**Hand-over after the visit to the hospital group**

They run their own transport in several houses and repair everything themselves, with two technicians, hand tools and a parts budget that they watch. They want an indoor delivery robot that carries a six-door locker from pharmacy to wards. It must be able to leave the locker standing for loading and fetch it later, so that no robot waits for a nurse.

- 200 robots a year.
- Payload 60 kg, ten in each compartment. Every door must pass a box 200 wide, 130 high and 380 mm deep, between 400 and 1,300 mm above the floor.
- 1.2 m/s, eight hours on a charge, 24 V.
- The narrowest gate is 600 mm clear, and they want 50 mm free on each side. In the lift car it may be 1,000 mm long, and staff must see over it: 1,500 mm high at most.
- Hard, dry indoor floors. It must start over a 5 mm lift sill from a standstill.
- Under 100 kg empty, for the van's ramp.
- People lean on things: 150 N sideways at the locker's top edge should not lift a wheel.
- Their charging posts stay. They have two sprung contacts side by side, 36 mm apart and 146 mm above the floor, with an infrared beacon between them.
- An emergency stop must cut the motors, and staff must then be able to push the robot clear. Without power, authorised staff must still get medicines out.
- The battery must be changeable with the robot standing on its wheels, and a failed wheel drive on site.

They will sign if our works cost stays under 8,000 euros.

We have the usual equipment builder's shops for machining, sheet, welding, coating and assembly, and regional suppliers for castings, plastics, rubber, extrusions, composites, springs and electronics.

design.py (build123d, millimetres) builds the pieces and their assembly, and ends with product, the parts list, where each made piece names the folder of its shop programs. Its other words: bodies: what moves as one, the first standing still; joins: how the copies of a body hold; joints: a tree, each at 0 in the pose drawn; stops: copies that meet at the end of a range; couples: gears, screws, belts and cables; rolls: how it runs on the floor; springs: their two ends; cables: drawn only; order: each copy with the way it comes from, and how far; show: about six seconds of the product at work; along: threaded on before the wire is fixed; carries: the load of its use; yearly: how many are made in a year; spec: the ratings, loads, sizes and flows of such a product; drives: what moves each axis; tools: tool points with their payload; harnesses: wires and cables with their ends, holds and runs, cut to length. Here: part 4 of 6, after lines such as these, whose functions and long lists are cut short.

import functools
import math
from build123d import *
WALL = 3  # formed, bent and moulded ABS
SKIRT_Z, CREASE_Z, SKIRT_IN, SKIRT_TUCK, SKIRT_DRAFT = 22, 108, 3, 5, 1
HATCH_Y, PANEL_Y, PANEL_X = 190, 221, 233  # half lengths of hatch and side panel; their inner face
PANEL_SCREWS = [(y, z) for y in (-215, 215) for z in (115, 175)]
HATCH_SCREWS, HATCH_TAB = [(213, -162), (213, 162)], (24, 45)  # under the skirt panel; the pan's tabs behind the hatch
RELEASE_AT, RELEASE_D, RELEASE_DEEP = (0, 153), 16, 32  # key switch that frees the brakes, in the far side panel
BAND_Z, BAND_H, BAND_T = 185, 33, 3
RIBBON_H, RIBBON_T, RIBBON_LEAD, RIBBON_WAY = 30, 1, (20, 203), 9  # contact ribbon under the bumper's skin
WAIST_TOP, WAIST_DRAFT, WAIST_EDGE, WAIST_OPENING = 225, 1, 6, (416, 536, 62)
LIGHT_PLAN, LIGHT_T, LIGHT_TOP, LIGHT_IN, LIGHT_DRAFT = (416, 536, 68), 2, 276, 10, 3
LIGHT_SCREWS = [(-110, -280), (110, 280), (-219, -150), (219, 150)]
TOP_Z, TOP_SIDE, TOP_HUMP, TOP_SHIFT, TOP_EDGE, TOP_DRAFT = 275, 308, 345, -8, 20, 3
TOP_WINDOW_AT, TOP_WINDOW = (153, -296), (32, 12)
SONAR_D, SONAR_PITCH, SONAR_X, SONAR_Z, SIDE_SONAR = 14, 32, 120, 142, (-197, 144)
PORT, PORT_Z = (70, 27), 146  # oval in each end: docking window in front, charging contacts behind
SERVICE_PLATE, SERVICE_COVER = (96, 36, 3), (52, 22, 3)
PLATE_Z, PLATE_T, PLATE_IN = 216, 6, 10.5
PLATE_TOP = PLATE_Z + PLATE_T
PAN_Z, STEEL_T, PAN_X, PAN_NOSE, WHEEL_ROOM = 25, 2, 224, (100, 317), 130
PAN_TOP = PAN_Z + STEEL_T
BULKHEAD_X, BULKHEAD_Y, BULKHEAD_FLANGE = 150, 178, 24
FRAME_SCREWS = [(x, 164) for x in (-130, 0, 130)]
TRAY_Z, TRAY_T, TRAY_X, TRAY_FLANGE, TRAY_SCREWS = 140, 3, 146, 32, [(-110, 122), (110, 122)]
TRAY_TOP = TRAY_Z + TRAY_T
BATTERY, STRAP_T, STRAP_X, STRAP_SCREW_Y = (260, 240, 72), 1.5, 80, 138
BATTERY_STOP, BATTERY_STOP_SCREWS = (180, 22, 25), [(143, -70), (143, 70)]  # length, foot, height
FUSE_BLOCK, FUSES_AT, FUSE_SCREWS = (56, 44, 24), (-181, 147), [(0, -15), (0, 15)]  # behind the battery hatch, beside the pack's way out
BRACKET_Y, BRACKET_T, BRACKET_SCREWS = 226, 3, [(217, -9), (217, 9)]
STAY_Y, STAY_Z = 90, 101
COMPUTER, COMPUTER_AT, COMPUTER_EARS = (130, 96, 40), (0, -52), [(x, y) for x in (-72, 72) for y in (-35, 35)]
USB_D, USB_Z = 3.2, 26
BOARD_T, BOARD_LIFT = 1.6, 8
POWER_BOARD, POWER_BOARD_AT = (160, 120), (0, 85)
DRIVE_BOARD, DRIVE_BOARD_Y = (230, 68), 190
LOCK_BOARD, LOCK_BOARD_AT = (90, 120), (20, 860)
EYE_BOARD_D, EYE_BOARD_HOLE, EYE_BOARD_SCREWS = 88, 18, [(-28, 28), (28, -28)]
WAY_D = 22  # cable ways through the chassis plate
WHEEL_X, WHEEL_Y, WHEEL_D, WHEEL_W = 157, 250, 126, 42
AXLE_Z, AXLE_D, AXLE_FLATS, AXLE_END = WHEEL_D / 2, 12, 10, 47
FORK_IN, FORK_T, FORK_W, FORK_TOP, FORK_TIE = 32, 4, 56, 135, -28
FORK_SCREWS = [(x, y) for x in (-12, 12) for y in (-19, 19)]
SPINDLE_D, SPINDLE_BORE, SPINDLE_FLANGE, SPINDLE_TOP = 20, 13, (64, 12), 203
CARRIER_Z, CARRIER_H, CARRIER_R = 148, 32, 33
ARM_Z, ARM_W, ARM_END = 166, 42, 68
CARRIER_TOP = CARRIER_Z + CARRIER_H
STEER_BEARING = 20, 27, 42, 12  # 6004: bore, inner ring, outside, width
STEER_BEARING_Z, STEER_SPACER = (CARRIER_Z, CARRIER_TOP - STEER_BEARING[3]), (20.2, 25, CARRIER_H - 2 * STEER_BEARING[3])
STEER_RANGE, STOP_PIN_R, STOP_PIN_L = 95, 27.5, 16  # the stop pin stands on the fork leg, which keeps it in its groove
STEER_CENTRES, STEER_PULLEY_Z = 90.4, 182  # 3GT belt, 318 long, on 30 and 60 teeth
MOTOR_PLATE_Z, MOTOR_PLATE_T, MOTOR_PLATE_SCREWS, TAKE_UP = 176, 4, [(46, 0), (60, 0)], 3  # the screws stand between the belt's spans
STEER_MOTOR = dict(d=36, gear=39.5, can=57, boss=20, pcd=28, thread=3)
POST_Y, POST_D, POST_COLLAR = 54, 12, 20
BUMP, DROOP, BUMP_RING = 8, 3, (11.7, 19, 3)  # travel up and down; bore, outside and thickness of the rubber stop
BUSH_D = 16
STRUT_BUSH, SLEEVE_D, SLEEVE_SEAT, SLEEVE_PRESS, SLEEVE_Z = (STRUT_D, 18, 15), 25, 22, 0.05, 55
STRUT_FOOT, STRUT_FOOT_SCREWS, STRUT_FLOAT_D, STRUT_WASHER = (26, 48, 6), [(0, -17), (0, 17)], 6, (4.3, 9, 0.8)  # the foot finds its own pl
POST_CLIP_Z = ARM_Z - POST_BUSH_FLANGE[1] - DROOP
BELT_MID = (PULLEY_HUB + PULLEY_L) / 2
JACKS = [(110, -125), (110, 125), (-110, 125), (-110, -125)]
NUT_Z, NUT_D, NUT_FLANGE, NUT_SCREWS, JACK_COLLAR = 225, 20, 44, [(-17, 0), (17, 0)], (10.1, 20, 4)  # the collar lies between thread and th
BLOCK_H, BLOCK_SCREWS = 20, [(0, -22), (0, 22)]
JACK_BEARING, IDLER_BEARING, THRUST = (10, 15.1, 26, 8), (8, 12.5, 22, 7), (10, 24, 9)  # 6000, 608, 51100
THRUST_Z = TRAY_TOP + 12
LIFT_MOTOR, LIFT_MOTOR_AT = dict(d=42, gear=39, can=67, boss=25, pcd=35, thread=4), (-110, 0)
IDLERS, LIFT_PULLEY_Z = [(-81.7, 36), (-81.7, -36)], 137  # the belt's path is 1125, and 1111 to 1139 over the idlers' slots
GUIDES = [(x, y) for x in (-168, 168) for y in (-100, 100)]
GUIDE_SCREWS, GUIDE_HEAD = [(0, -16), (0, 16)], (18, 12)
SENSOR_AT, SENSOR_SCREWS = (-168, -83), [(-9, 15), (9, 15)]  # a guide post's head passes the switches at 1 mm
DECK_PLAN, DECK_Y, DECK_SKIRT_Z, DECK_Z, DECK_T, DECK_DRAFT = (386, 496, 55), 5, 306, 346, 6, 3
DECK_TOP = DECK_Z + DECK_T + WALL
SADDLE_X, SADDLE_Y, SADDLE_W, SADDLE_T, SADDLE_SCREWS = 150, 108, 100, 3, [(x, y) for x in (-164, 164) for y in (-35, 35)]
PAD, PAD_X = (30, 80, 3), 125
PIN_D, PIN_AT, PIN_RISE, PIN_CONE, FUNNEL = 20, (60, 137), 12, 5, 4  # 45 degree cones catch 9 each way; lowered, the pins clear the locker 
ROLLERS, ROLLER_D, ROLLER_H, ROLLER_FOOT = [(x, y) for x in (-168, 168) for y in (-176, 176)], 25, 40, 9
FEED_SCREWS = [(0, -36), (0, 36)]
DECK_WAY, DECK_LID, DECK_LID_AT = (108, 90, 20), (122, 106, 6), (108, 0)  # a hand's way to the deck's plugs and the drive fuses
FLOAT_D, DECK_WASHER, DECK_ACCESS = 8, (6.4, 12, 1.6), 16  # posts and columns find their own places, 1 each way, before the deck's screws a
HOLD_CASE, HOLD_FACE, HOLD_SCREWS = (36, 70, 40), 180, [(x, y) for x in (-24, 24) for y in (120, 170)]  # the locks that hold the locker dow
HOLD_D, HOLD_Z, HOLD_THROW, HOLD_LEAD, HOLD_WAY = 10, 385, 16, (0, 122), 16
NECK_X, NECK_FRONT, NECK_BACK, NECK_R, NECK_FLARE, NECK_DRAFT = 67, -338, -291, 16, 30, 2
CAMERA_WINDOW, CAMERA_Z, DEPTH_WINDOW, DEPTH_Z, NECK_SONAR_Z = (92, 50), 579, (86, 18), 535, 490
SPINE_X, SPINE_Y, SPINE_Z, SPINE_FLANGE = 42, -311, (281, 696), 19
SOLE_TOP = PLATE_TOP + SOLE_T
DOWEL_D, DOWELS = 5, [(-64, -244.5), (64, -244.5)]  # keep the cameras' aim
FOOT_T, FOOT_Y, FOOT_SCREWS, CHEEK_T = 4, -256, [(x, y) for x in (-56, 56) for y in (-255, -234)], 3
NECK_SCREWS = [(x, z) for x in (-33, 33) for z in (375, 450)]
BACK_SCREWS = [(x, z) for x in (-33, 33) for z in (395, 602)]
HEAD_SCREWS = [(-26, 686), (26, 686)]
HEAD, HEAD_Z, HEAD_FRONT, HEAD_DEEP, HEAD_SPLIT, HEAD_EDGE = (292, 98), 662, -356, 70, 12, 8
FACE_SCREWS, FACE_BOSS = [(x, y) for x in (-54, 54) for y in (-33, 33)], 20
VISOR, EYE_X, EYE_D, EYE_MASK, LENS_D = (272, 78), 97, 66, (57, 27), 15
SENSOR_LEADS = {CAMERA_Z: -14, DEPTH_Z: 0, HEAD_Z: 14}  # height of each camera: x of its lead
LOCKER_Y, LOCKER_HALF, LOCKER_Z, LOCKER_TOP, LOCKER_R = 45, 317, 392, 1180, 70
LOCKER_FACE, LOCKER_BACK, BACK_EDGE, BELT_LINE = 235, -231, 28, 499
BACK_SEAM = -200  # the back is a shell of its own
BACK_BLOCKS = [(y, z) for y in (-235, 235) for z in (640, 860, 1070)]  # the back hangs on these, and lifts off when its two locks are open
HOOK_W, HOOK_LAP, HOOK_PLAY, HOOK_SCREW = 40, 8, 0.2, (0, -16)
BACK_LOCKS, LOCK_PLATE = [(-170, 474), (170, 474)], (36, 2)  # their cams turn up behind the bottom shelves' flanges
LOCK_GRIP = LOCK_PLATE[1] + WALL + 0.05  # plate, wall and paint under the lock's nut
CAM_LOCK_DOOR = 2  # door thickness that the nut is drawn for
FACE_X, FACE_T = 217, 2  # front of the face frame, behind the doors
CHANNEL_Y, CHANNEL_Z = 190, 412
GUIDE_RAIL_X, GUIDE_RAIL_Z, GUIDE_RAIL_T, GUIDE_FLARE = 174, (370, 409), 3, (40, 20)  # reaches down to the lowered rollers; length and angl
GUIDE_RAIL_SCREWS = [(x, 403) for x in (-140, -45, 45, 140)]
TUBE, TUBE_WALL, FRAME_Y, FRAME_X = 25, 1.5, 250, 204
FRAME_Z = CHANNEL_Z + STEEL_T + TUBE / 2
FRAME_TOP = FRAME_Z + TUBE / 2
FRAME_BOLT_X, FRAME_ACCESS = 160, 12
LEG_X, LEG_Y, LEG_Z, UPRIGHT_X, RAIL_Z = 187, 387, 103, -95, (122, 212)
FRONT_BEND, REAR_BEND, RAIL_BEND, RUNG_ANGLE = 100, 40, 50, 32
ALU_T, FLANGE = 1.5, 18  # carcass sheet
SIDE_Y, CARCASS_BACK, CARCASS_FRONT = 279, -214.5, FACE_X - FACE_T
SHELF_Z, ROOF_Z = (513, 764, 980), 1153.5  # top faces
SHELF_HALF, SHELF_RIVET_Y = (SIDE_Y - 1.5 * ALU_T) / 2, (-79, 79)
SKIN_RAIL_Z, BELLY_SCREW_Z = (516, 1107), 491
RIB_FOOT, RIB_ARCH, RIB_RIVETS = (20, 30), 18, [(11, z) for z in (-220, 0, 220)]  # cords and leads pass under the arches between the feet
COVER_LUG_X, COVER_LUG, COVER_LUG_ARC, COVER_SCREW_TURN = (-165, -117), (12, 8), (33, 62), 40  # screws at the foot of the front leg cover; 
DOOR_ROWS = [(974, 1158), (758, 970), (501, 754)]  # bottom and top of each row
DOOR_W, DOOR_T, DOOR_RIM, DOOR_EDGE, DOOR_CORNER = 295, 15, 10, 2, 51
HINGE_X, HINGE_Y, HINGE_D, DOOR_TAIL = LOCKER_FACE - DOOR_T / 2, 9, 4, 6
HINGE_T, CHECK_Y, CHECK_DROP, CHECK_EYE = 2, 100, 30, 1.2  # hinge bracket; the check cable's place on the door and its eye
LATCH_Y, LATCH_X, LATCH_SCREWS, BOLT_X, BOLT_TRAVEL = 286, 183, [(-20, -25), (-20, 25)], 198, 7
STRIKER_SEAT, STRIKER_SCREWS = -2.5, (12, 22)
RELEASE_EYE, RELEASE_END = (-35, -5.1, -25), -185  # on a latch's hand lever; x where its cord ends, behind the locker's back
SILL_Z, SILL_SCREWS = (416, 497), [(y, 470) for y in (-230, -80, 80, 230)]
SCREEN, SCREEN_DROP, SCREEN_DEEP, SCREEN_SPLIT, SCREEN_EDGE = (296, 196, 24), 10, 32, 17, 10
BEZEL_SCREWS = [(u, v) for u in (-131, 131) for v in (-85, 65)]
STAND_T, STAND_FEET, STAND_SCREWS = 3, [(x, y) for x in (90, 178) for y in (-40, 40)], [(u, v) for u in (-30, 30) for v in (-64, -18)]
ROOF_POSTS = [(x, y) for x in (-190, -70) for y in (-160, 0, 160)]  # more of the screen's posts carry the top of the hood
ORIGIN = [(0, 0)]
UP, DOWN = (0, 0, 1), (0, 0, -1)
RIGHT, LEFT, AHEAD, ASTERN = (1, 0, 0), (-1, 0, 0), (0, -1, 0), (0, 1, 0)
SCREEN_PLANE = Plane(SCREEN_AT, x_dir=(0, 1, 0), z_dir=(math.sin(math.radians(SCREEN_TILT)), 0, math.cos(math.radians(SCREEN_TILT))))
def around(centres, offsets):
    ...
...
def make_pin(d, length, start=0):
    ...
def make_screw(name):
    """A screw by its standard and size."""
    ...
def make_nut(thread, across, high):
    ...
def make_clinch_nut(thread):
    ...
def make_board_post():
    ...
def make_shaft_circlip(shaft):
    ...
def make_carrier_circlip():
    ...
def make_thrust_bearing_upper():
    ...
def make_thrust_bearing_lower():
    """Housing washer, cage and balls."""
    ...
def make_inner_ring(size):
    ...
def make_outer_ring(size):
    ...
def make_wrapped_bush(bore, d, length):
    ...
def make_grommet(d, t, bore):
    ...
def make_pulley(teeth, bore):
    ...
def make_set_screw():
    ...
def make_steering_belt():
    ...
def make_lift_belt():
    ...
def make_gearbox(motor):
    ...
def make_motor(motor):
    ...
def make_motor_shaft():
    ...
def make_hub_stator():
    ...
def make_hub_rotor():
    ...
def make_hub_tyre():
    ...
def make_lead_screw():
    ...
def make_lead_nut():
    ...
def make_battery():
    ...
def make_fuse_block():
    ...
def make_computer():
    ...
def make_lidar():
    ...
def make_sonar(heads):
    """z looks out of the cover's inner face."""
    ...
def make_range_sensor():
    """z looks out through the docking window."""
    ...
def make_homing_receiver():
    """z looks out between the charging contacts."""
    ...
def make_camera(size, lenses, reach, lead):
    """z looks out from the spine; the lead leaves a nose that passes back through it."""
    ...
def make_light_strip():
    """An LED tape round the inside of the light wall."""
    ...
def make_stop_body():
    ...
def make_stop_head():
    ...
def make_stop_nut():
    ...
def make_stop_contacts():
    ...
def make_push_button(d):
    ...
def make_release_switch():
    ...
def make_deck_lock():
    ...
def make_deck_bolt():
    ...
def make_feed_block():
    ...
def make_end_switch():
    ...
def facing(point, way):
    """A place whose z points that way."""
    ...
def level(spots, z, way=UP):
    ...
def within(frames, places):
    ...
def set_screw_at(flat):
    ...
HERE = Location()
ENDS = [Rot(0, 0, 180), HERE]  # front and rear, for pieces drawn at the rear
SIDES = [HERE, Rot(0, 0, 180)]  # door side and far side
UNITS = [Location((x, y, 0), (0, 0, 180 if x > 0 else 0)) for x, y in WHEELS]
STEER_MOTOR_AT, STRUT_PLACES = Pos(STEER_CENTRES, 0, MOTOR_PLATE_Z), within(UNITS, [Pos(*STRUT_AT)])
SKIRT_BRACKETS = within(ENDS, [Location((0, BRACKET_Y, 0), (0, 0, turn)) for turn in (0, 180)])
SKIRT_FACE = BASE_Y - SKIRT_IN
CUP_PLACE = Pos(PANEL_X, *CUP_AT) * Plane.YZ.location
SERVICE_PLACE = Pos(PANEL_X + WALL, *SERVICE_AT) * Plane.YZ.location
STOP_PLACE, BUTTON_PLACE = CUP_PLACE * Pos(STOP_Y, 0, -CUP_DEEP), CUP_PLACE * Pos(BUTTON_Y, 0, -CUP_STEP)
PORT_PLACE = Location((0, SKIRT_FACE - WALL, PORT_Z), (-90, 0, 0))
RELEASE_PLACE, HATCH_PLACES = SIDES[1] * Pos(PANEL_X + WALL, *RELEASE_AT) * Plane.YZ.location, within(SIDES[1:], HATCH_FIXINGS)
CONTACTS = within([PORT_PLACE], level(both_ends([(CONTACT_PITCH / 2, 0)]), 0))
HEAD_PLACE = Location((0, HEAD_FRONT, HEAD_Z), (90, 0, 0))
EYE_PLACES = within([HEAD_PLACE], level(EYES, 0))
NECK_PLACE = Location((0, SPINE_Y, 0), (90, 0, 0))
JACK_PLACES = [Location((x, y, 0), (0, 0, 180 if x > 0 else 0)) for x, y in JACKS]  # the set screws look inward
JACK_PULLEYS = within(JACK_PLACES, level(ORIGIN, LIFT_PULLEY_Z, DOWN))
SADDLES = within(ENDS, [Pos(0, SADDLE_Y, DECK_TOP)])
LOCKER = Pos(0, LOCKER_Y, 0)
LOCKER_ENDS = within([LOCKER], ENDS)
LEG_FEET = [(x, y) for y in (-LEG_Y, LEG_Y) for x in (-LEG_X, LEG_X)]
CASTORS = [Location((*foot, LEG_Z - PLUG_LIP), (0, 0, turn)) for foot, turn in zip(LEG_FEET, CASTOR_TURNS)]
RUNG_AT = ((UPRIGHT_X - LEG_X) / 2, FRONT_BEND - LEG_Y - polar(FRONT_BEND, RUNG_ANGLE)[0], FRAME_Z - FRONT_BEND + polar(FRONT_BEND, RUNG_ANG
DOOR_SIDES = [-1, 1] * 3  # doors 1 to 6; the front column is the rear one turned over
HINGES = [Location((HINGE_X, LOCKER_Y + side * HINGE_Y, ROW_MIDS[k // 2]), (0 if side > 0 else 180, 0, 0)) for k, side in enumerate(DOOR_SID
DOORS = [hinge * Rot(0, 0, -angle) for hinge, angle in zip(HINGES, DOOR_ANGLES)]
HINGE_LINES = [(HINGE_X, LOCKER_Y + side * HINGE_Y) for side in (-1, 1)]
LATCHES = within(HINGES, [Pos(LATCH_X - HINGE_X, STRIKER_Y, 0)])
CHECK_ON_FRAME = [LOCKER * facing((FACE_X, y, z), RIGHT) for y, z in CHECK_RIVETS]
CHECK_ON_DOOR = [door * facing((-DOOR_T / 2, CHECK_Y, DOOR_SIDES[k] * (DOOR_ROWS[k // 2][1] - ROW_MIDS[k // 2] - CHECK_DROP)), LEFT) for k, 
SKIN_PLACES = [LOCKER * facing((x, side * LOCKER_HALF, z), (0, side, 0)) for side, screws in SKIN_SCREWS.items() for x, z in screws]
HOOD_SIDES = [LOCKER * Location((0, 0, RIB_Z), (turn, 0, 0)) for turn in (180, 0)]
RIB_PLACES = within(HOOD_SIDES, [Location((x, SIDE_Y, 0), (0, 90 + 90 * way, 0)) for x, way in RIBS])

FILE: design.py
HOOK_PLACES = [LOCKER * Pos(CARCASS_BACK - ALU_T, y, z) for y, z in BACK_BLOCKS]
LOCK_PLACES = [LOCKER * Plane((LOCKER_BACK + WALL - LOCK_GRIP, y, z), x_dir=UP, z_dir=LEFT).location for y, z in BACK_LOCKS]
SCREEN_PLACE = SCREEN_PLANE.location
END_NAMES = ["front", "rear"]


def tie(host, point, out, along, bundle, frame=HERE):
    """A cable tie mount: its host, its place, and the bundle's diameter."""
    return host, frame * Plane(point, x_dir=along, z_dir=out).location, bundle


def on_plate(x, y, along, bundle, out=UP, frame=HERE):
    return tie("Chassis plate-1", (x, y, PLATE_TOP if out == UP else PLATE_Z), out, along, bundle, frame)

def on_wall(side, x, z, along, bundle):
    return tie("Board wall-1" if side > 0 else "Side wall-1", (x, side * SIDE_Y, z), (0, side, 0), along, bundle, LOCKER)


HUB_BUNDLE = 4.8
TIES = {
    "tray": tie("Lift tray-1", (-TRAY_X, 105, 124), LEFT, AHEAD, 9.2), "charge": on_plate(0, 280, AHEAD, 4.2, DOWN), "feed 1": on_plate(92, 0, AHEAD, 8.4), "feed 2": on_plate(92, -80, AHEAD, 8.4),
    "controls": on_plate(194, 100, AHEAD, 4, DOWN), "right": on_plate(128, 48, LEFT, 5.2), "switches": on_plate(-204, -62, ASTERN, 5.4, DOWN),
    "left 1": on_plate(-154, -12, (1, 2, 0), 7), "left 2": on_plate(-118, 36, (2, 1, 0), 7.4), "head 1": on_plate(-74, -116, ASTERN, 7), "head 2": on_plate(-77, 0, ASTERN, 7),
    "deck": tie("Deck plate-1", (35, 10, DECK_Z), DOWN, RIGHT, 3.7), **{f"{name} lock": tie("Deck plate-1", (45, y, DECK_Z), DOWN, RIGHT, 3) for name, y in zip(END_NAMES, (-20, 40))},
    **{f"dock {k + 1}": tie("Dock plate-1", (FEED_WAY[0], y, CHANNEL_Z + STEEL_T), UP, ASTERN, 3.7) for k, y in enumerate((50, 175))},
    "wall 1": on_wall(1, -40, 590, UP, 3.7), "wall 2": on_wall(1, -5, 750, UP, 3.7), "wall 3": on_wall(1, 20, 965, DOWN, 8), "wall 4": on_wall(1, -40, 1050, DOWN, 8),
    "rear top": on_wall(1, 125, 1010, DOWN, 3.4), "rear middle": on_wall(1, 105, 848, LEFT, 7), "rear low": on_wall(1, 125, 690, UP, 3.4),
    "front low": on_wall(-1, 110, 700, UP, 3.4), "front middle": on_wall(-1, 100, 920, UP, 6.6), "front top": on_wall(-1, 40, 1045, UP, 7),
    **{f"roof {k + 1}": tie("Roof-1", (x, y, ROOF_Z), UP, ASTERN, bundle) for k, (x, y, bundle) in enumerate(((36, -170, 7), (10, 100, 8), (-36, 265, 8)))},
}
for k, (name, side_name, panel) in enumerate(zip(END_NAMES, ("right", "left"), ("Control panel-1", "Side panel-1"))):
    for half, side in (("L", -1), ("R", 1)):
        TIES[f"{name} hub {half}"] = on_plate(side * 128, WHEEL_Y, (-side, 0, 0), HUB_BUNDLE, frame=ENDS[k])
        TIES[f"{name} skirt {half}"] = tie(f"Skirt end-{k + 1}", (side * 62, SKIRT_FACE - WALL, SONAR_Z), AHEAD, (-side, 0, 0), 3, ENDS[k])
    TIES[f"{name} lidar 1"], TIES[f"{name} lidar 2"] = (on_plate(-140, y, AHEAD, USB_D + 0.2, frame=ENDS[k]) for y in (180, 85))
    TIES[f"{side_name} panel"] = tie(panel, (PANEL_X, -130, 164), LEFT, ASTERN, 3, SIDES[k])
    TIES[f"{side_name} edge"] = on_plate(205, -15, ASTERN, 3, DOWN, SIDES[k])
    TIES[f"{name} port"], TIES[f"{name} bumper"] = (on_plate(side * RIBBON_LEAD[0], 285, AHEAD, 3, DOWN, ENDS[k]) for side in (-1, 1))
for k, latch in enumerate(LATCHES):
    TIES[f"cord {k + 1}"] = on_wall(DOOR_SIDES[k], RELEASE_END, (latch * Pos(*RELEASE_EYE)).position.Z, UP, 1)

PLACES = {
    # chassis
    "Chassis plate": [Pos(0, 0, PLATE_Z)],
    "Plate grommet": level(LINED_WAYS, PLATE_TOP),
    "Floor pan": [Pos(0, 0, PAN_Z)],
    "Bulkhead": ENDS,
    "Bulkhead nut": within(ENDS, level(FRAME_SCREWS, PLATE_Z - STEEL_T, DOWN)),
    "Pan nut": level(PAN_NUTS_ABOVE, PAN_TOP) + within(HATCH_PLACES, level(ORIGIN, -WALL - STEEL_T, DOWN)) + level(PAN_NUTS_BELOW, PAN_Z, DOWN),
    "Frame screw": level(both_ends(FRAME_SCREWS), PLATE_TOP),
    "Battery": [Pos(0, 0, PAN_TOP)],
    "Battery strap": level(both_ends([(STRAP_X, 0)]), PAN_TOP),
    "Strap foam": level(both_ends([(STRAP_X, 0)]), PAN_TOP + BATTERY[2] + STRAP_FOAM - 1),
    "Strap nut": level(STRAP_SCREWS[::-1], PAN_TOP + STRAP_T),
    "Strap screw": level(STRAP_SCREWS, PAN_Z, DOWN),
    "Battery stop": within(SIDES, [Pos(0, 0, PAN_TOP)]),
    "Battery stop screw": level(both_ends(BATTERY_STOP_SCREWS), PAN_TOP + STEEL_T),
    "Fuse block": level([FUSES_AT], PAN_TOP),
    "Fuse block screw": level(around([FUSES_AT], FUSE_SCREWS), PAN_TOP + 3),
    # wheel units
    "Wheel carrier": within(UNITS, [Pos(0, 0, CARRIER_Z)]),
    "Carrier bush": within(UNITS, level(both_ends([(0, POST_Y)]), ARM_Z)),
    "Steering bearing outer": within(UNITS, [Pos(0, 0, z) for z in STEER_BEARING_Z]),
    "Steering bearing inner": within(UNITS, [Pos(0, 0, z) for z in STEER_BEARING_Z]),
    "Carrier circlip": within(UNITS, [Pos(0, 0, z) for z in (CARRIER_Z + STEER_BEARING[3], STEER_BEARING_Z[1] - CLIP_T)]),
    "Bearing spacer": within(UNITS, [Pos(0, 0, CARRIER_Z + STEER_BEARING[3])]),
    "Steering spindle": within(UNITS, [Pos(0, 0, FORK_TOP)]),
    "Steering stop pin": within(UNITS, [Pos(-STOP_PIN_R, 0, FORK_TOP)]),
    "Spindle circlip": within(UNITS, [Pos(0, 0, CARRIER_TOP)]),
    "Motor plate": within(UNITS, [Pos(0, 0, MOTOR_PLATE_Z)]),
    "Motor plate screw": within(UNITS, level(MOTOR_PLATE_SCREWS, MOTOR_PLATE_Z + MOTOR_PLATE_T)),
    "Steering motor": within(UNITS, [STEER_MOTOR_AT]),
    "Steering gearbox": within(UNITS, [STEER_MOTOR_AT]),
    "Steering motor shaft": within(UNITS, [STEER_MOTOR_AT]),
    "Steering motor screw": within(UNITS, level(STEER_MOTOR_SCREWS, MOTOR_PLATE_Z + MOTOR_PLATE_T)),
    "Steering pinion": within(UNITS, [Pos(STEER_CENTRES, 0, STEER_PULLEY_Z)]),
    "Steering pulley": within(UNITS, [Pos(0, 0, STEER_PULLEY_Z)]),
    "Steering set screw": within(UNITS, [Pos(x, 0, STEER_PULLEY_Z) * set_screw_at(flat) for x, flat in ((0, SPINDLE_FLAT[0]), (STEER_CENTRES, 3))]),
    "Steering belt": within(UNITS, [Pos(0, 0, STEER_PULLEY_Z + BELT_MID)]),
    "Fork leg": within(UNITS, within(SIDES, [Pos(0, 0, FORK_TOP)])),
    "Fork screw": within(UNITS, level(FORK_SCREWS, FORK_TOP - FORK_T, DOWN)),
    "Hub stator": within(UNITS, [Pos(0, 0, AXLE_Z)]),
    "Hub rotor": within(UNITS, [Pos(0, 0, AXLE_Z)]),
    "Hub tyre": within(UNITS, [Pos(0, 0, AXLE_Z)]),
    "Axle nut": within(UNITS, [facing((side * (FORK_IN + FORK_T), 0, AXLE_Z), (side, 0, 0)) for side in (-1, 1)]),
    "Wheel spring": within(UNITS, level(both_ends([(0, POST_Y)]), CARRIER_TOP)),
    "Wheel post": within(UNITS, level(both_ends([(0, POST_Y)]), PLATE_Z)),
    "Bump ring": within(UNITS, level(both_ends([(0, POST_Y)]), CARRIER_TOP + BUMP)),
    "Post circlip": within(UNITS, level(both_ends([(0, POST_Y)]), POST_CLIP_Z - 1)),
    "Wheel post screw": within(UNITS, level(both_ends([(0, POST_Y)]), PLATE_TOP)),
    "Strut sleeve": within(STRUT_PLACES, [Pos(0, 0, SLEEVE_Z)]),
    "Strut bush": within(STRUT_PLACES, [Pos(0, 0, z) for z in (SLEEVE_Z + 1, MOTOR_PLATE_Z - STRUT_BUSH[2] - 1)]),
    "Strut": within(STRUT_PLACES, [Pos(0, 0, PLATE_Z)]),
    "Strut screw": within(STRUT_PLACES, [Pos(0, 0, PLATE_TOP)]),
    "Strut foot": within(STRUT_PLACES, [Pos(0, 0, PAN_Z)]),
    "Strut end screw": within(STRUT_PLACES, level(ORIGIN, PAN_Z - STEEL_T, DOWN)),
    "Strut foot washer": within(STRUT_PLACES, level(STRUT_FOOT_SCREWS, PAN_Z - STEEL_T, DOWN)),
    "Strut foot screw": within(STRUT_PLACES, level(STRUT_FOOT_SCREWS, PAN_Z - STEEL_T - STRUT_WASHER[2], DOWN)),
    # lift
    "Lift tray": [Pos(0, 0, TRAY_Z)],
    "Tray nut": within(ENDS, [facing((x, BULKHEAD_Y - STEEL_T - TRAY_T, z), AHEAD) for x, z in TRAY_SCREWS]),
    "Tray screw": within(ENDS, [facing((x, BULKHEAD_Y, z), ASTERN) for x, z in TRAY_SCREWS]),
    "Bearing block": level(JACKS, TRAY_TOP),
    "Block nut": level(around(JACKS, BLOCK_SCREWS), TRAY_Z, DOWN),
    "Block screw": level(around(JACKS, BLOCK_SCREWS), TRAY_TOP + 5),
    "Jack bearing outer": level(JACKS, TRAY_TOP),
    "Jack bearing inner": level(JACKS, TRAY_TOP),
    "Thrust bearing lower": level(JACKS, THRUST_Z),
    "Thrust bearing upper": level(JACKS, THRUST_Z + THRUST[2], DOWN),
    "Jack collar": level(JACKS, THRUST_Z + THRUST[2]),
    "Lead screw": JACK_PLACES,
    "Lead nut": level(JACKS, NUT_Z),
    "Jack circlip": level(JACKS, TRAY_TOP - 1),
    "Jack pulley": JACK_PULLEYS,
    "Lift motor": level([LIFT_MOTOR_AT], TRAY_TOP, DOWN),
    "Lift gearbox": level([LIFT_MOTOR_AT], TRAY_TOP, DOWN),
    "Lift motor shaft": level([LIFT_MOTOR_AT], TRAY_TOP, DOWN),
    "Lift motor screw": level(around([LIFT_MOTOR_AT], motor_screws(LIFT_MOTOR)), TRAY_Z, DOWN),
    "Lift pinion": level([LIFT_MOTOR_AT], LIFT_PULLEY_Z, DOWN),
    "Lift set screw": within(JACK_PULLEYS, [set_screw_at(4)]) + within(level([LIFT_MOTOR_AT], LIFT_PULLEY_Z, DOWN), [set_screw_at(3)]),
    "Idler stud": level(IDLERS, TRAY_Z),
    "Idler nut": level(IDLERS, TRAY_TOP),
    "Idler outer": level(IDLERS, TRAY_Z - IDLER_DROP, DOWN),
    "Idler inner": level(IDLERS, TRAY_Z - IDLER_DROP, DOWN),
    "Idler circlip": level(IDLERS, TRAY_Z - IDLER_DROP - IDLER_BEARING[3], DOWN),
    "Lift belt": [Pos(0, 0, LIFT_PULLEY_Z - BELT_MID)],
    "Lift column": level(JACKS, DECK_Z),
    "Column screw": level(around(JACKS, NUT_SCREWS), NUT_Z + 10),
    "Guide housing": level(GUIDES, PLATE_TOP),
    "Guide bush": within(level(GUIDES, PLATE_TOP), [Pos(0, 0, z) for z in (0.5, GUIDE_H - 12.5)]),
    "Guide screw": level(around(GUIDES, GUIDE_SCREWS), PLATE_TOP + 5),
    "Guide post": level(GUIDES, DECK_Z),
    "Sensor bracket": level([SENSOR_AT], PLATE_Z),
    "Sensor bracket screw": level(around([SENSOR_AT], SENSOR_SCREWS), PLATE_Z - BRACKET_T, DOWN),
    "End switch": [Pos(*SENSOR_AT, z) for z in SENSOR_Z],
    "End switch screw": [facing((SENSOR_AT[0] + x, SENSOR_AT[1] - 7, z), AHEAD) for z in SENSOR_Z for x in SWITCH_SCREW_X],
    # deck
    "Deck plate": [Pos(0, 0, DECK_Z)],
    "Deck grommet": level(DECK_LEADS, DECK_Z + DECK_T),
    "Deck washer": level(DECK_SCREWS, DECK_Z + DECK_T),
    "Deck screw": level(DECK_SCREWS, DECK_Z + DECK_T + DECK_WASHER[2]),
    "Deck cover": [HERE],
    "Deck lid": level([DECK_LID_AT], DECK_TOP),
    "Deck lid screw": level(LID_TAPPED, DECK_TOP),
    "Saddle": SADDLES,
    "Saddle pad": within(SADDLES, level(both_ends([(PAD_X, 0)]), CHANNEL_Z - DECK_TOP)),
    "Saddle screw": level(SADDLE_FEET, DECK_TOP + SADDLE_T),
    "Docking pin": within(ENDS, level([PIN_AT], DECK_TOP + SADDLE_H)),
    "Pin nut": within(ENDS, level([PIN_AT], DECK_TOP + SADDLE_H - SADDLE_T, DOWN)),
    "Roller post": level(ROLLERS, DECK_TOP),
    "Guide roller": level(ROLLERS, DECK_TOP + ROLLER_FOOT),
    "Roller circlip": level(ROLLERS, DECK_TOP + ROLLER_FOOT + ROLLER_H + 0.3),
    "Feed block": [Pos(0, 0, DECK_TOP)],
    "Feed block screw": level(FEED_SCREWS, DECK_TOP + 2),
    "Deck lock": within(ENDS, [Pos(0, 0, DECK_TOP)]),
    "Deck bolt": within(ENDS, [Pos(0, 0, DECK_TOP)]),
    "Deck lock screw": level(both_ends(HOLD_SCREWS), DECK_TOP + 3),
    # electronics of the base
    "Board post": level(BOARD_POSTS, PLATE_TOP),
    "Power board": level([POWER_BOARD_AT], PLATE_TOP + BOARD_LIFT),
    "Drive board": within(ENDS, [Pos(0, DRIVE_BOARD_Y, PLATE_TOP + BOARD_LIFT)]),
    "Board screw": level(BOARD_POSTS, PLATE_TOP + BOARD_LIFT + BOARD_T),
    "Computer": level([COMPUTER_AT], PLATE_TOP),
    "Computer screw": level(around([COMPUTER_AT], COMPUTER_EARS), PLATE_TOP + 2),
    "Lidar": [lidar_place(turn) for turn in (0, 180)],
    "Lidar screw": level(LIDAR_SCREWS, WAIST_TOP + LIGHT_T + 2),
    "Light strip": [HERE],
    # covers of the base
    "Skirt end": ENDS,
    "Skirt bracket": SKIRT_BRACKETS,
    "Skirt screw": level(SKIRT_SCREWS, PLATE_Z - BRACKET_T, DOWN),
    "Panel stay": within(SIDES, level(both_ends([(0, STAY_Y)]), 0)),
    "Stay screw": level(STAY_SCREWS, PLATE_Z - BRACKET_T, DOWN),
    "Corner guard": within(ENDS, [guard_plane(1).location]),
    "Corner guard mirrored": within(ENDS, [guard_plane(-1).location]),
    "Skirt sonar": within(ENDS, [Location((x, SKIRT_FACE - WALL, SONAR_Z), (-90, 0, 0)) for x in (-SONAR_X, SONAR_X)]),
    "Docking window": [Location((0, -SKIRT_FACE, PORT_Z), (90, 0, 0))],
    "Range sensor": [ENDS[0] * PORT_PLACE],
    "Contact holder": [PORT_PLACE],
    "Homing receiver": [PORT_PLACE],
    "Charging contact": within(CONTACTS, [Pos(0, 0, WALL)]),
    "Contact nut": within(CONTACTS, level(ORIGIN, -3, DOWN)),
    "Terminal nut": within(CONTACTS, level(ORIGIN, -7, DOWN)),
    "Control panel": [Pos(PANEL_X, 0, 0)],
    "Side panel": [SIDES[1] * Pos(PANEL_X, 0, 0)],
    "Panel screw": within(SIDES, [facing((PANEL_X + WALL, y, z), RIGHT) for y, z in PANEL_SCREWS]),
    "Side sonar": within(SIDES, [Pos(PANEL_X, *SIDE_SONAR) * Plane.YZ.location]),
    "Service plate": [SERVICE_PLACE],
    "Service cover": [SERVICE_PLACE * Pos(0, (SERVICE_PLATE[1] - SERVICE_COVER[1]) / 2)],
    "Button cup": [CUP_PLACE],
    "Stop body": [STOP_PLACE],
    "Stop head": [STOP_PLACE],
    "Stop nut": [STOP_PLACE],
    "Stop contacts": [STOP_PLACE],
    "Power button": [BUTTON_PLACE],
    "Power button nut": [BUTTON_PLACE * Pos(0, 0, -5)],
    "Release switch": [RELEASE_PLACE],
    "Release switch nut": [RELEASE_PLACE * Pos(0, 0, -WALL - 3)],
    "Skirt panel": SIDES[:1],
    "Battery hatch": SIDES[1:],
    "Hatch screw": level(HATCH_SCREWS, SKIRT_Z, DOWN) + HATCH_PLACES,
    "Waist cover": [HERE],
    "Bumper switch": within(ENDS, [Pos(0, 0, BAND_Z)]),
    "Bumper": within(ENDS, [Pos(0, 0, BAND_Z)]),
    "Light wall": [HERE],
    "Light wall screw": level(LIGHT_SCREWS, WAIST_TOP + LIGHT_T),
    "Top cover": [HERE],
    "Cover trim": [Pos(0, 0, TOP_Z)],
    "Top window": [Location((*TOP_WINDOW_AT, TOP_HUMP), (0, 0, 90))],
    "Cover bracket": [Location((x, y, PLATE_TOP), (0, 0, 0 if x > 0 else 180)) for x, y in COVER_FEET],
    "Cover screw": level(COVER_FEET, PLATE_TOP + STEEL_T),
    # neck and head
    "Neck foot": [HERE],
    "Neck sole": [Pos(0, 0, PLATE_TOP)],
    "Neck spine": [HERE],
    "Neck cheek": [Pos(x, 0, 0) for x in (-SPINE_X - CHEEK_T, SPINE_X)],
    "Neck dowel": level(DOWELS, PLATE_Z),
    "Neck foot screw": level(FOOT_SCREWS, SOLE_TOP),
    "Wide camera": [Location((0, SPINE_Y, CAMERA_Z), (90, 0, 0))],
    "Depth camera": [Location((0, SPINE_Y, DEPTH_Z), (90, 0, 0))],
    "Stereo camera": [Location((0, SPINE_Y, HEAD_Z), (90, 0, 0))],
    "Camera nut": [facing((x, SPINE_Y + STEEL_T, z), ASTERN) for x, z in CAMERA_SCREWS],
    "Camera screw": [facing((x, SPINE_Y - CAMERA_DEEP, z), AHEAD) for x, z in CAMERA_SCREWS],
    "Neck shell": [NECK_PLACE],
    "Camera window": [Location((0, NECK_FRONT, CAMERA_Z), (90, 0, 0))],
    "Depth window": [Location((0, NECK_FRONT, DEPTH_Z), (90, 0, 0))],
    "Neck sonar": [Location((0, NECK_FRONT + WALL, NECK_SONAR_Z), (90, 0, 0))],
    "Neck screw": [facing((x, SPINE_Y + STEEL_T, z), ASTERN) for x, z in NECK_SCREWS],
    "Neck back": [Pos(0, NECK_BACK, 0)],
    "Neck back post": [facing((x, SPINE_Y, z), ASTERN) for x, z in BACK_SCREWS],
    "Neck back screw": [facing((x, NECK_BACK + WALL, z), ASTERN) for x, z in BACK_SCREWS],
    "Head shell": [HEAD_PLACE],
    "Head face": [HEAD_PLACE],
    "Head face screw": within([HEAD_PLACE], level(FACE_SCREWS, -FACE_BOSS - WALL, DOWN)),
    "Head screw": [facing((x, SPINE_Y, z), AHEAD) for x, z in HEAD_SCREWS],
    "Head grille": [HEAD_PLACE * GRILLE_PLACE],
    "Speaker": [HEAD_PLACE * GRILLE_PLACE * Pos(SPEAKER_X, 0, -WALL)],
    "Head button": [HEAD_PLACE * HEAD_BUTTON],
    "Head button nut": [HEAD_PLACE * HEAD_BUTTON * Pos(0, 0, -BUTTON_WALL - 2)],
    "Eye board": within(EYE_PLACES, [Pos(0, 0, -EYE_BOARD_DEEP)]),
    "Eye board screw": within(EYE_PLACES, level(EYE_BOARD_SCREWS, -EYE_BOARD_DEEP, DOWN)),
    "Visor": [HEAD_PLACE],
    "Eye ring": EYE_PLACES,
    "Eye mask": within(EYE_PLACES, [Pos(0, 0, -2)]),
    # locker frame
    "Frame end": within(LOCKER_ENDS, [Pos(0, FRAME_Y, FRAME_Z)]),
    "Frame beam": [Location((x, LOCKER_Y, FRAME_Z), (0, 0, 90)) for x in (-PAD_X, PAD_X)],
    "Dock plate": [HERE],
    "Front leg": [Pos(-LEG_X, -LEG_Y, 0)],
    "Front upright": [Pos(UPRIGHT_X, -LEG_Y, 0)],
    "Front rail": [Pos(0, -LEG_Y, 0)],
    "Rung": [Location(RUNG_AT, (-RUNG_ANGLE, 0, 0))],
    "Rear leg": level(LEG_FEET[2:], 0),
    "Cross rail": [Pos(0, -LEG_Y, RAIL_Z[0])] + [Pos(0, LEG_Y, z) for z in RAIL_Z],
    "Castor plug": level(LEG_FEET, LEG_Z),
    "Castor head": CASTORS,
    "Castor fork": CASTORS,
    "Castor wheel": CASTORS,
    "Docking socket": level(both_ends([PIN_AT]), CHANNEL_Z),
    "Socket screw": level(around(both_ends([PIN_AT]), SOCKET_SCREWS), CHANNEL_Z, DOWN),
    "Feed pad": [Pos(0, 0, CHANNEL_Z)],
    "Feed pad screw": level(FEED_SCREWS, CHANNEL_Z, DOWN),
    "Guide rail": within(ENDS, [Pos(0, CHANNEL_Y, 0)]),
    "Guide rail nut": within(ENDS, [facing((x, CHANNEL_Y + GUIDE_RAIL_T + STEEL_T, z), ASTERN) for x, z in GUIDE_RAIL_SCREWS]),
    "Guide rail screw": within(ENDS, [facing((x, CHANNEL_Y, z), AHEAD) for x, z in GUIDE_RAIL_SCREWS]),
    # carcass
    "Side wall": [LOCKER],
    "Board wall": [LOCKER],
    "Wall nut": within(LOCKER_ENDS, level([(-FRAME_BOLT_X, FRAME_Y), (FRAME_BOLT_X, FRAME_Y)], FRAME_TOP + ALU_T)),
    "Carcass bolt": within(LOCKER_ENDS, level([(-FRAME_BOLT_X, FRAME_Y), (FRAME_BOLT_X, FRAME_Y)], FRAME_TOP - TUBE_WALL, DOWN)),
    "Divider": [LOCKER],
    "Shelf": [LOCKER * Pos(0, side * (SHELF_HALF + ALU_T / 2), z) for side in (-1, 1) for z in SHELF_Z],
    "Roof": [LOCKER * Pos(0, 0, ROOF_Z)],
    "Back wall": [LOCKER * Pos(CARCASS_BACK, 0, 0)],
    "Face frame": [LOCKER * Pos(FACE_X, 0, 0)],
    "Skin rail": within(LOCKER_ENDS, [Pos(0, SIDE_Y, z) for z in SKIN_RAIL_Z]),
    "Skin nut": within(SKIN_PLACES, level(ORIGIN, -WALL - ALU_T, DOWN)),
    "Divider rivet": [LOCKER * facing((x, -1.5 * ALU_T, z), AHEAD) for x, z in SHELF_RIVETS],
    "Roof rivet": within([LOCKER], level(DIVIDER_TOP_RIVETS, ROOF_Z)),
    "Side rivet": [LOCKER * facing((x, side * SIDE_Y, z), (0, side, 0)) for side in (-1, 1) for x, z in SIDE_RIVETS],
    "Back rivet": [LOCKER * facing((CARCASS_BACK - ALU_T, y, z), LEFT) for y, z in END_RIVETS],
    "Face rivet": [LOCKER * facing((FACE_X, y, z), RIGHT) for y, z in END_RIVETS if (y, z) not in CHECK_RIVETS],
    "Rail rivet": within(LOCKER_ENDS, [facing((x, SIDE_Y + ALU_T, z), ASTERN) for x, z in RAIL_RIVETS]),
    "Hood rib": RIB_PLACES,
    "Rib rivet": within(RIB_PLACES, [facing((x, ALU_T, z), ASTERN) for x, z in RIB_RIVETS]),
    "Grommet": [LOCKER * facing((FEED_WAY[0], SIDE_Y, FEED_WAY[1]), ASTERN), *[LOCKER_ENDS[k] * Pos(FEED_WAY[0], SIDE_Y + RAIL_REACH / 2, SKIN_RAIL_Z[row]) for k, row in ((1, 0), (0, 1), (1, 1))]],
    "Lock board post": [LOCKER * facing((x, SIDE_Y - ALU_T, z), ASTERN) for x, z in around([LOCK_BOARD_AT], board_holes(LOCK_BOARD))],
    "Lock board": [LOCKER * Location((LOCK_BOARD_AT[0], SIDE_Y - ALU_T + 8, LOCK_BOARD_AT[1]), (90, 180, 0))],
    "Lock board screw": [LOCKER * facing((x, SIDE_Y - ALU_T + 8 + BOARD_T, z), ASTERN) for x, z in around([LOCK_BOARD_AT], board_holes(LOCK_BOARD))],
    "Screen post": within([LOCKER], level(STAND_FEET + ROOF_POSTS, ROOF_Z)),
    # locker skin
    "Locker hood": [LOCKER],
    "Hood lip": within(HOOD_SIDES, [Pos(0, LOCKER_HALF - WALL, 0)]),
    "Hood plug": [LOCKER * HOOD_PLUG],
    "Front belly": [LOCKER],
    "Rear belly": [LOCKER],
    "Front leg cover": [LOCKER],
    "Cover lug": [LOCKER * Pos(x, 0, 0) * BELLY_BEND for x in COVER_LUG_X],
    "Leg cover screw": [LOCKER * Pos(x, 0, 0) * BELLY_BEND * COVER_SCREW for x in COVER_LUG_X],
    "Rear leg cover": [LOCKER * Pos(x, 0, 0) for x in (-LEG_X, LEG_X)],
    "Skin screw": [place for place in SKIN_PLACES if place.position.Z < BELT_LINE],
    "Hood screw": [place for place in SKIN_PLACES if place.position.Z > BELT_LINE],
    "Locker back": [Plane((BACK_SEAM, LOCKER_Y, LOCKER_MID), x_dir=AHEAD, z_dir=LEFT).location],

    "Bonding block": HOOK_PLACES + within(HOOK_PLACES, [Location((-HOOK_T, 0, HOOK_LAP), (0, 180, 0))]),
    "Back screw": within(HOOK_PLACES, [facing((ALU_T, *HOOK_SCREW), RIGHT)]),
    "Lock plate": within(LOCK_PLACES, [Rot(0, 0, 90)]),
    "Cam lock barrel": LOCK_PLACES,
    "Cam lock plug": LOCK_PLACES,
    "Cam lock nut": within(LOCK_PLACES, level(ORIGIN, CAM_LOCK_DOOR - LOCK_GRIP)),
    "Door surround": [Pos(FACE_X, LOCKER_Y, LOCKER_MID) * Plane.YZ.location],
    "Sill": [Pos(FACE_X, LOCKER_Y, 0) * Plane.YZ.location],
    "Sill screw": [LOCKER * facing((CARCASS_FRONT, y, z), LEFT) for y, z in SILL_SCREWS],
    # doors
    "Top front door": DOORS[:1],
    "Top rear door": DOORS[1:2],
    "Middle door": DOORS[2:4],
    "Bottom door": DOORS[4:],
    "Hinge bush": [door * facing((0, 0, way * (DOOR_ROWS[k // 2][1] - ROW_MIDS[k // 2] - DOOR_RIM)), (0, 0, -way)) for k, door in enumerate(DOORS) for way in (-1, 1)],
    "Striker": within(DOORS, [Pos(0, STRIKER_Y, 0)]),
    "Striker screw": within(DOORS, [facing((STRIKER_SEAT - STEEL_T, STRIKER_Y, z), LEFT) for z in STRIKER_SCREWS]),
    "Hinge bracket": [Location((FACE_X, LOCKER_Y, z), (0 if way > 0 else 180, 0, 0)) for z, way in HINGE_EARS],
    "Hinge rivet": [LOCKER * facing((FACE_X + HINGE_T, y, z), RIGHT) for y, z in HINGE_RIVETS],
    "Hinge rod": level(HINGE_LINES, ROD_ENDS[3]),
    "Middle hinge rod": level(HINGE_LINES, ROD_ENDS[2]),
    "Top hinge rod": level(HINGE_LINES, ROD_ENDS[1]),
    "Door spring": HINGES[:3] + HINGES[4:],
    "Open door spring": HINGES[3:4],
    "Door buffer": within(HINGES, [facing((FACE_X - HINGE_X, STRIKER_Y, -22), LEFT)]),
    "Check eye": CHECK_ON_DOOR + CHECK_ON_FRAME,
    "Check screw": within(CHECK_ON_DOOR, [Pos(0, 0, CHECK_EYE)]),
    "Check rivet": within(CHECK_ON_FRAME, [Pos(0, 0, CHECK_EYE)]),
    "Latch case": LATCHES,
    "Latch bolt": LATCHES,
    "Latch screw": within(LATCHES, [facing((x, -7 - ALU_T, z), AHEAD) for x, z in LATCH_SCREWS]),
    # screen
    "Screen stand": [LOCKER],
    "Stand nut": within([LOCKER], level(STAND_FEET, LOCKER_TOP + STAND_T)) + within([SCREEN_PLACE], level(STAND_SCREWS, -SCREEN_DEEP - STAND_T, DOWN)),
    "Stand screw": within([SCREEN_PLACE], level(STAND_SCREWS, WALL - SCREEN_DEEP)),
    "Pedestal": [LOCKER],
    "Screen back": [SCREEN_PLACE],
    "Screen bezel": [SCREEN_PLACE],
    "Bezel screw": within([SCREEN_PLACE], level(BEZEL_SCREWS, -SCREEN_DEEP, DOWN)),
    "Stand foot screw": within([LOCKER], level(STAND_FEET, ROOF_Z - ALU_T, DOWN)),
    "Touch panel": [SCREEN_PLACE],
    "Display": [SCREEN_PLACE],
    # wiring
    "Tie mount": [place for _, place, _ in TIES.values()],
}


def placed(name, piece):
    return [place * piece for place in PLACES[name]]


if __name__ == "__main__":
    assembly = Compound(children=[
        *placed("Chassis plate", make_chassis_plate()),  # Chassis plate
        *placed("Plate grommet", make_grommet(WAY_D + 4, PLATE_T, WAY_D)),  # Plate grommet
        *placed("Floor pan", make_floor_pan()),  # Floor pan
        *placed("Bulkhead", make_bulkhead()),  # Bulkhead
        *placed("Bulkhead nut", make_clinch_nut(6)),  # Bulkhead nut
        *placed("Pan nut", make_clinch_nut(4)),  # Pan nut
        *placed("Frame screw", make_screw("ISO10642 M6x12")),  # Frame screw
        *placed("Battery", make_battery()),  # Battery
        *placed("Battery strap", make_battery_strap()),  # Battery strap
        *placed("Strap foam", make_strap_foam()),  # Strap foam
        *placed("Strap nut", make_clinch_nut(4)),  # Strap nut
        *placed("Strap screw", make_screw("ISO7380 M4x6")),  # Strap screw
        *placed("Battery stop", make_battery_stop()),  # Battery stop
        *placed("Battery stop screw", make_screw("ISO7380 M4x6")),  # Battery stop screw
        *placed("Fuse block", make_fuse_block()),  # Fuse block
        *placed("Fuse block screw", make_screw("ISO7380 M4x8")),  # Fuse block screw
        *placed("Wheel carrier", make_wheel_carrier()),  # Wheel carrier
        *placed("Carrier bush", make_carrier_bush()),  # Carrier bush
        *placed("Steering bearing outer", make_outer_ring(STEER_BEARING)),  # Steering bearing outer
        *placed("Steering bearing inner", make_inner_ring(STEER_BEARING)),  # Steering bearing inner
        *placed("Carrier circlip", make_carrier_circlip()),  # Carrier circlip
        *placed("Bearing spacer", make_bearing_spacer()),  # Bearing spacer
        *placed("Steering spindle", make_steering_spindle()),  # Steering spindle
        *placed("Steering stop pin", make_pin(4, STOP_PIN_L)),  # Steering stop pin
        *placed("Spindle circlip", make_shaft_circlip(20)),  # Spindle circlip
        *placed("Motor plate", make_motor_plate()),  # Motor plate
        *placed("Motor plate screw", make_screw("ISO7380 M5x12")),  # Motor plate screw
        *placed("Steering motor", make_motor(STEER_MOTOR)),  # Steering motor
        *placed("Steering gearbox", make_gearbox(STEER_MOTOR)),  # Steering gearbox
        *placed("Steering motor shaft", make_motor_shaft()),  # Steering motor shaft
        *placed("Steering motor screw", make_screw("ISO7380 M3x10")),  # Steering motor screw
        *placed("Steering pinion", make_pulley(30, 8)),  # Steering pinion
        *placed("Steering pulley", make_pulley(60, SPINDLE_D)),  # Steering pulley
        *placed("Steering set screw", make_set_screw()),  # Steering set screw
        *placed("Steering belt", make_steering_belt()),  # Steering belt
        *placed("Fork leg", make_fork_leg()),  # Fork leg
        *placed("Fork screw", make_screw("ISO7380 M5x12")),  # Fork screw
        *placed("Hub stator", make_hub_stator()),  # Hub stator
        *placed("Hub rotor", make_hub_rotor()),  # Hub rotor
        *placed("Hub tyre", make_hub_tyre()),  # Hub tyre
        *placed("Axle nut", make_nut(AXLE_D, 18, 10.8)),  # Axle nut
        *placed("Wheel spring", make_wheel_spring()),  # Wheel spring
        *placed("Wheel post", make_wheel_post()),  # Wheel post
        *placed("Bump ring", make_bump_ring()),  # Bump ring
        *placed("Post circlip", make_shaft_circlip(12)),  # Post circlip
        *placed("Wheel post screw", make_screw("ISO10642 M6x16")),  # Wheel post screw
        *placed("Strut sleeve", make_strut_sleeve()),  # Strut sleeve
        *placed("Strut bush", make_wrapped_bush(*STRUT_BUSH)),  # Strut bush
        *placed("Strut", make_strut()),  # Strut
        *placed("Strut screw", make_screw("ISO10642 M6x16")),  # Strut screw
        *placed("Strut foot", make_strut_foot()),  # Strut foot
        *placed("Strut end screw", make_screw("ISO7380 M6x12")),  # Strut end screw
        *placed("Strut foot washer", make_ring(*STRUT_WASHER)),  # Strut foot washer
        *placed("Strut foot screw", make_screw("ISO7380 M4x8")),  # Strut foot screw
        *placed("Lift tray", make_lift_tray()),  # Lift tray
        *placed("Tray nut", make_clinch_nut(6)),  # Tray nut
        *placed("Tray screw", make_screw("ISO7380 M6x10")),  # Tray screw
        *placed("Bearing block", make_bearing_block()),  # Bearing block
        *placed("Block nut", make_clinch_nut(4)),  # Block nut
        *placed("Block screw", make_screw("ISO4762 M4x10")),  # Block screw
        *placed("Jack bearing outer", make_outer_ring(JACK_BEARING)),  # Jack bearing outer
        *placed("Jack bearing inner", make_inner_ring(JACK_BEARING)),  # Jack bearing inner
        *placed("Thrust bearing lower", make_thrust_bearing_lower()),  # Thrust bearing lower
        *placed("Thrust bearing upper", make_thrust_bearing_upper()),  # Thrust bearing upper
        *placed("Jack collar", make_jack_collar()),  # Jack collar
        *placed("Lead screw", make_lead_screw()),  # Lead screw
        *placed("Lead nut", make_lead_nut()),  # Lead nut
        *placed("Jack circlip", make_shaft_circlip(10)),  # Jack circlip
        *placed("Jack pulley", make_pulley(30, 10)),  # Jack pulley
        *placed("Lift motor", make_motor(LIFT_MOTOR)),  # Lift motor
        *placed("Lift gearbox", make_gearbox(LIFT_MOTOR)),  # Lift gearbox
        *placed("Lift motor shaft", make_motor_shaft()),  # Lift motor shaft
        *placed("Lift motor screw", make_screw("ISO7380 M4x8")),  # Lift motor screw
        *placed("Lift pinion", make_pulley(24, 8)),  # Lift pinion
        *placed("Lift set screw", make_set_screw()),  # Lift set screw
        *placed("Idler stud", make_idler_stud()),  # Idler stud
        *placed("Idler nut", make_nut(6, 10, 5.2)),  # Idler nut
        *placed("Idler outer", make_outer_ring(IDLER_BEARING)),  # Idler outer
        *placed("Idler inner", make_inner_ring(IDLER_BEARING)),  # Idler inner
        *placed("Idler circlip", make_shaft_circlip(8)),  # Idler circlip
        *placed("Lift belt", make_lift_belt()),  # Lift belt
        *placed("Lift column", make_lift_column()),  # Lift column
        *placed("Column screw", make_screw("ISO4762 M4x12")),  # Column screw
        *placed("Guide housing", make_guide_housing()),  # Guide housing
        *placed("Guide bush", make_ring(POST_D, BUSH_D, 12)),  # Guide bush
        *placed("Guide screw", make_screw("ISO4762 M4x10")),  # Guide screw
        *placed("Guide post", make_guide_post()),  # Guide post
        *placed("Sensor bracket", make_sensor_bracket()),  # Sensor bracket
        *placed("Sensor bracket screw", make_screw("ISO7380 M4x8")),  # Sensor bracket screw
        *placed("End switch", make_end_switch()),  # End switch
        *placed("End switch screw", make_screw("ISO7380 M3x10")),  # End switch screw
        *placed("Deck plate", make_deck_plate()),  # Deck plate
        *placed("Deck grommet", make_grommet(HOLD_WAY, DECK_T, HOLD_WAY - 4)),  # Deck grommet
        *placed("Deck washer", make_ring(*DECK_WASHER)),  # Deck washer
        *placed("Deck screw", make_screw("ISO7380 M6x20")),  # Deck screw
        *placed("Deck cover", make_deck_cover()),  # Deck cover
        *placed("Deck lid", make_deck_lid()),  # Deck lid
        *placed("Deck lid screw", make_screw("ISO7380 M4x8")),  # Deck lid screw
        *placed("Saddle", make_saddle()),  # Saddle
        *placed("Saddle pad", make_saddle_pad()),  # Saddle pad
        *placed("Saddle screw", make_screw("ISO7380 M4x12")),  # Saddle screw
        *placed("Docking pin", make_docking_pin()),  # Docking pin
        *placed("Pin nut", make_nut(6, 10, 5.2)),  # Pin nut
        *placed("Roller post", make_roller_post()),  # Roller post
        *placed("Guide roller", make_guide_roller()),  # Guide roller
        *placed("Roller circlip", make_shaft_circlip(8)),  # Roller circlip
        *placed("Feed block", make_feed_block()),  # Feed block
        *placed("Feed block screw", make_screw("ISO7380 M4x10")),  # Feed block screw
        *placed("Deck lock", make_deck_lock()),  # Deck lock
        *placed("Deck bolt", make_deck_bolt()),  # Deck bolt
        *placed("Deck lock screw", make_screw("ISO7380 M4x12")),  # Deck lock screw
        *placed("Board post", make_board_post()),  # Board post
        *placed("Power board", make_power_board()),  # Power board
        *placed("Drive board", make_drive_board()),  # Drive board
        *placed("Board screw", make_screw("ISO7380 M3x6")),  # Board screw
        *placed("Computer", make_computer()),  # Computer
        *placed("Computer screw", make_screw("ISO7380 M4x8")),  # Computer screw
        *placed("Lidar", make_lidar()),  # Lidar
        *placed("Lidar screw", make_screw("ISO7380 M3x12")),  # Lidar screw
        *placed("Light strip", make_light_strip()),  # Light strip
        *placed("Skirt end", make_skirt_end()),  # Skirt end
        *placed("Skirt bracket", make_skirt_bracket()),  # Skirt bracket
        *placed("Skirt screw", make_screw("ISO7380 M4x8")),  # Skirt screw
        *placed("Panel stay", make_panel_stay()),  # Panel stay
        *placed("Stay screw", make_screw("ISO7380 M4x8")),  # Stay screw
        *placed("Corner guard", make_corner_guard()),  # Corner guard
        *placed("Corner guard mirrored", make_corner_guard_mirrored()),  # Corner guard mirrored
        *placed("Skirt sonar", make_sonar(2)),  # Skirt sonar
        *placed("Docking window", make_docking_window()),  # Docking window
        *placed("Range sensor", make_range_sensor()),  # Range sensor
        *placed("Contact holder", make_contact_holder()),  # Contact holder
        *placed("Homing receiver", make_homing_receiver()),  # Homing receiver
        *placed("Charging contact", make_charging_contact()),  # Charging contact
        *placed("Contact nut", make_nut(4, 7, 3.2)),  # Contact nut
        *placed("Terminal nut", make_nut(4, 7, 3.2)),  # Terminal nut
        *placed("Control panel", make_control_panel()),  # Control panel
        *placed("Side panel", make_side_panel()),  # Side panel
        *placed("Panel screw", make_screw("ISO7380 M3x6")),  # Panel screw
        *placed("Side sonar", make_sonar(1)),  # Side sonar
        *placed("Service plate", make_service_plate()),  # Service plate
        *placed("Service cover", make_service_cover()),  # Service cover
        *placed("Button cup", make_button_cup()),  # Button cup
        *placed("Stop body", make_stop_body()),  # Stop body
        *placed("Stop head", make_stop_head()),  # Stop head
        *placed("Stop nut", make_stop_nut()),  # Stop nut
        *placed("Stop contacts", make_stop_contacts()),  # Stop contacts
        *placed("Power button", make_push_button(16)),  # Power button
        *placed("Power button nut", make_nut(16, 19, 3)),  # Power button nut
        *placed("Release switch", make_release_switch()),  # Release switch
        *placed("Release switch nut", make_nut(RELEASE_D, 19, 3)),  # Release switch nut
        *placed("Skirt panel", make_skirt_panel()),  # Skirt panel
        *placed("Battery hatch", make_battery_hatch()),  # Battery hatch
        *placed("Hatch screw", make_screw("ISO7380 M4x8")),  # Hatch screw
        *placed("Waist cover", make_waist_cover()),  # Waist cover
        *placed("Bumper switch", make_bumper_switch()),  # Bumper switch
        *placed("Bumper", make_bumper()),  # Bumper
        *placed("Light wall", make_light_wall()),  # Light wall
        *placed("Light wall screw", make_screw("ISO7380 M3x10")),  # Light wall screw
        *placed("Top cover", make_top_cover()),  # Top cover
        *placed("Cover trim", make_cover_trim()),  # Cover trim
        *placed("Top window", make_top_window()),  # Top window
        *placed("Cover bracket", make_cover_bracket()),  # Cover bracket
        *placed("Cover screw", make_screw("ISO7380 M4x8")),  # Cover screw
        *placed("Neck foot", make_neck_foot()),  # Neck foot
        *placed("Neck sole", make_neck_sole()),  # Neck sole
        *placed("Neck spine", make_neck_spine()),  # Neck spine
        *placed("Neck cheek", make_neck_cheek()),  # Neck cheek
        *placed("Neck dowel", make_pin(DOWEL_D, 12)),  # Neck dowel
        *placed("Neck foot screw", make_screw("ISO4762 M6x12")),  # Neck foot screw
        *placed("Wide camera", make_camera((66, 26), [0], 23, SENSOR_LEADS[CAMERA_Z])),  # Wide camera
        *placed("Depth camera", make_camera((90, 24), [-16, 0, 16], 22, SENSOR_LEADS[DEPTH_Z])),  # Depth camera
        *placed("Stereo camera", make_camera((2 * EYE_X + 24, 22), [-EYE_X, EYE_X], SPINE_Y - HEAD_FRONT - 0.5, SENSOR_LEADS[HEAD_Z])),  # Stereo camera
        *placed("Camera nut", make_clinch_nut(3)),  # Camera nut
        *placed("Camera screw", make_screw("ISO7380 M3x20")),  # Camera screw
        *placed("Neck shell", make_neck_shell()),  # Neck shell
        *placed("Camera window", make_camera_window()),  # Camera window
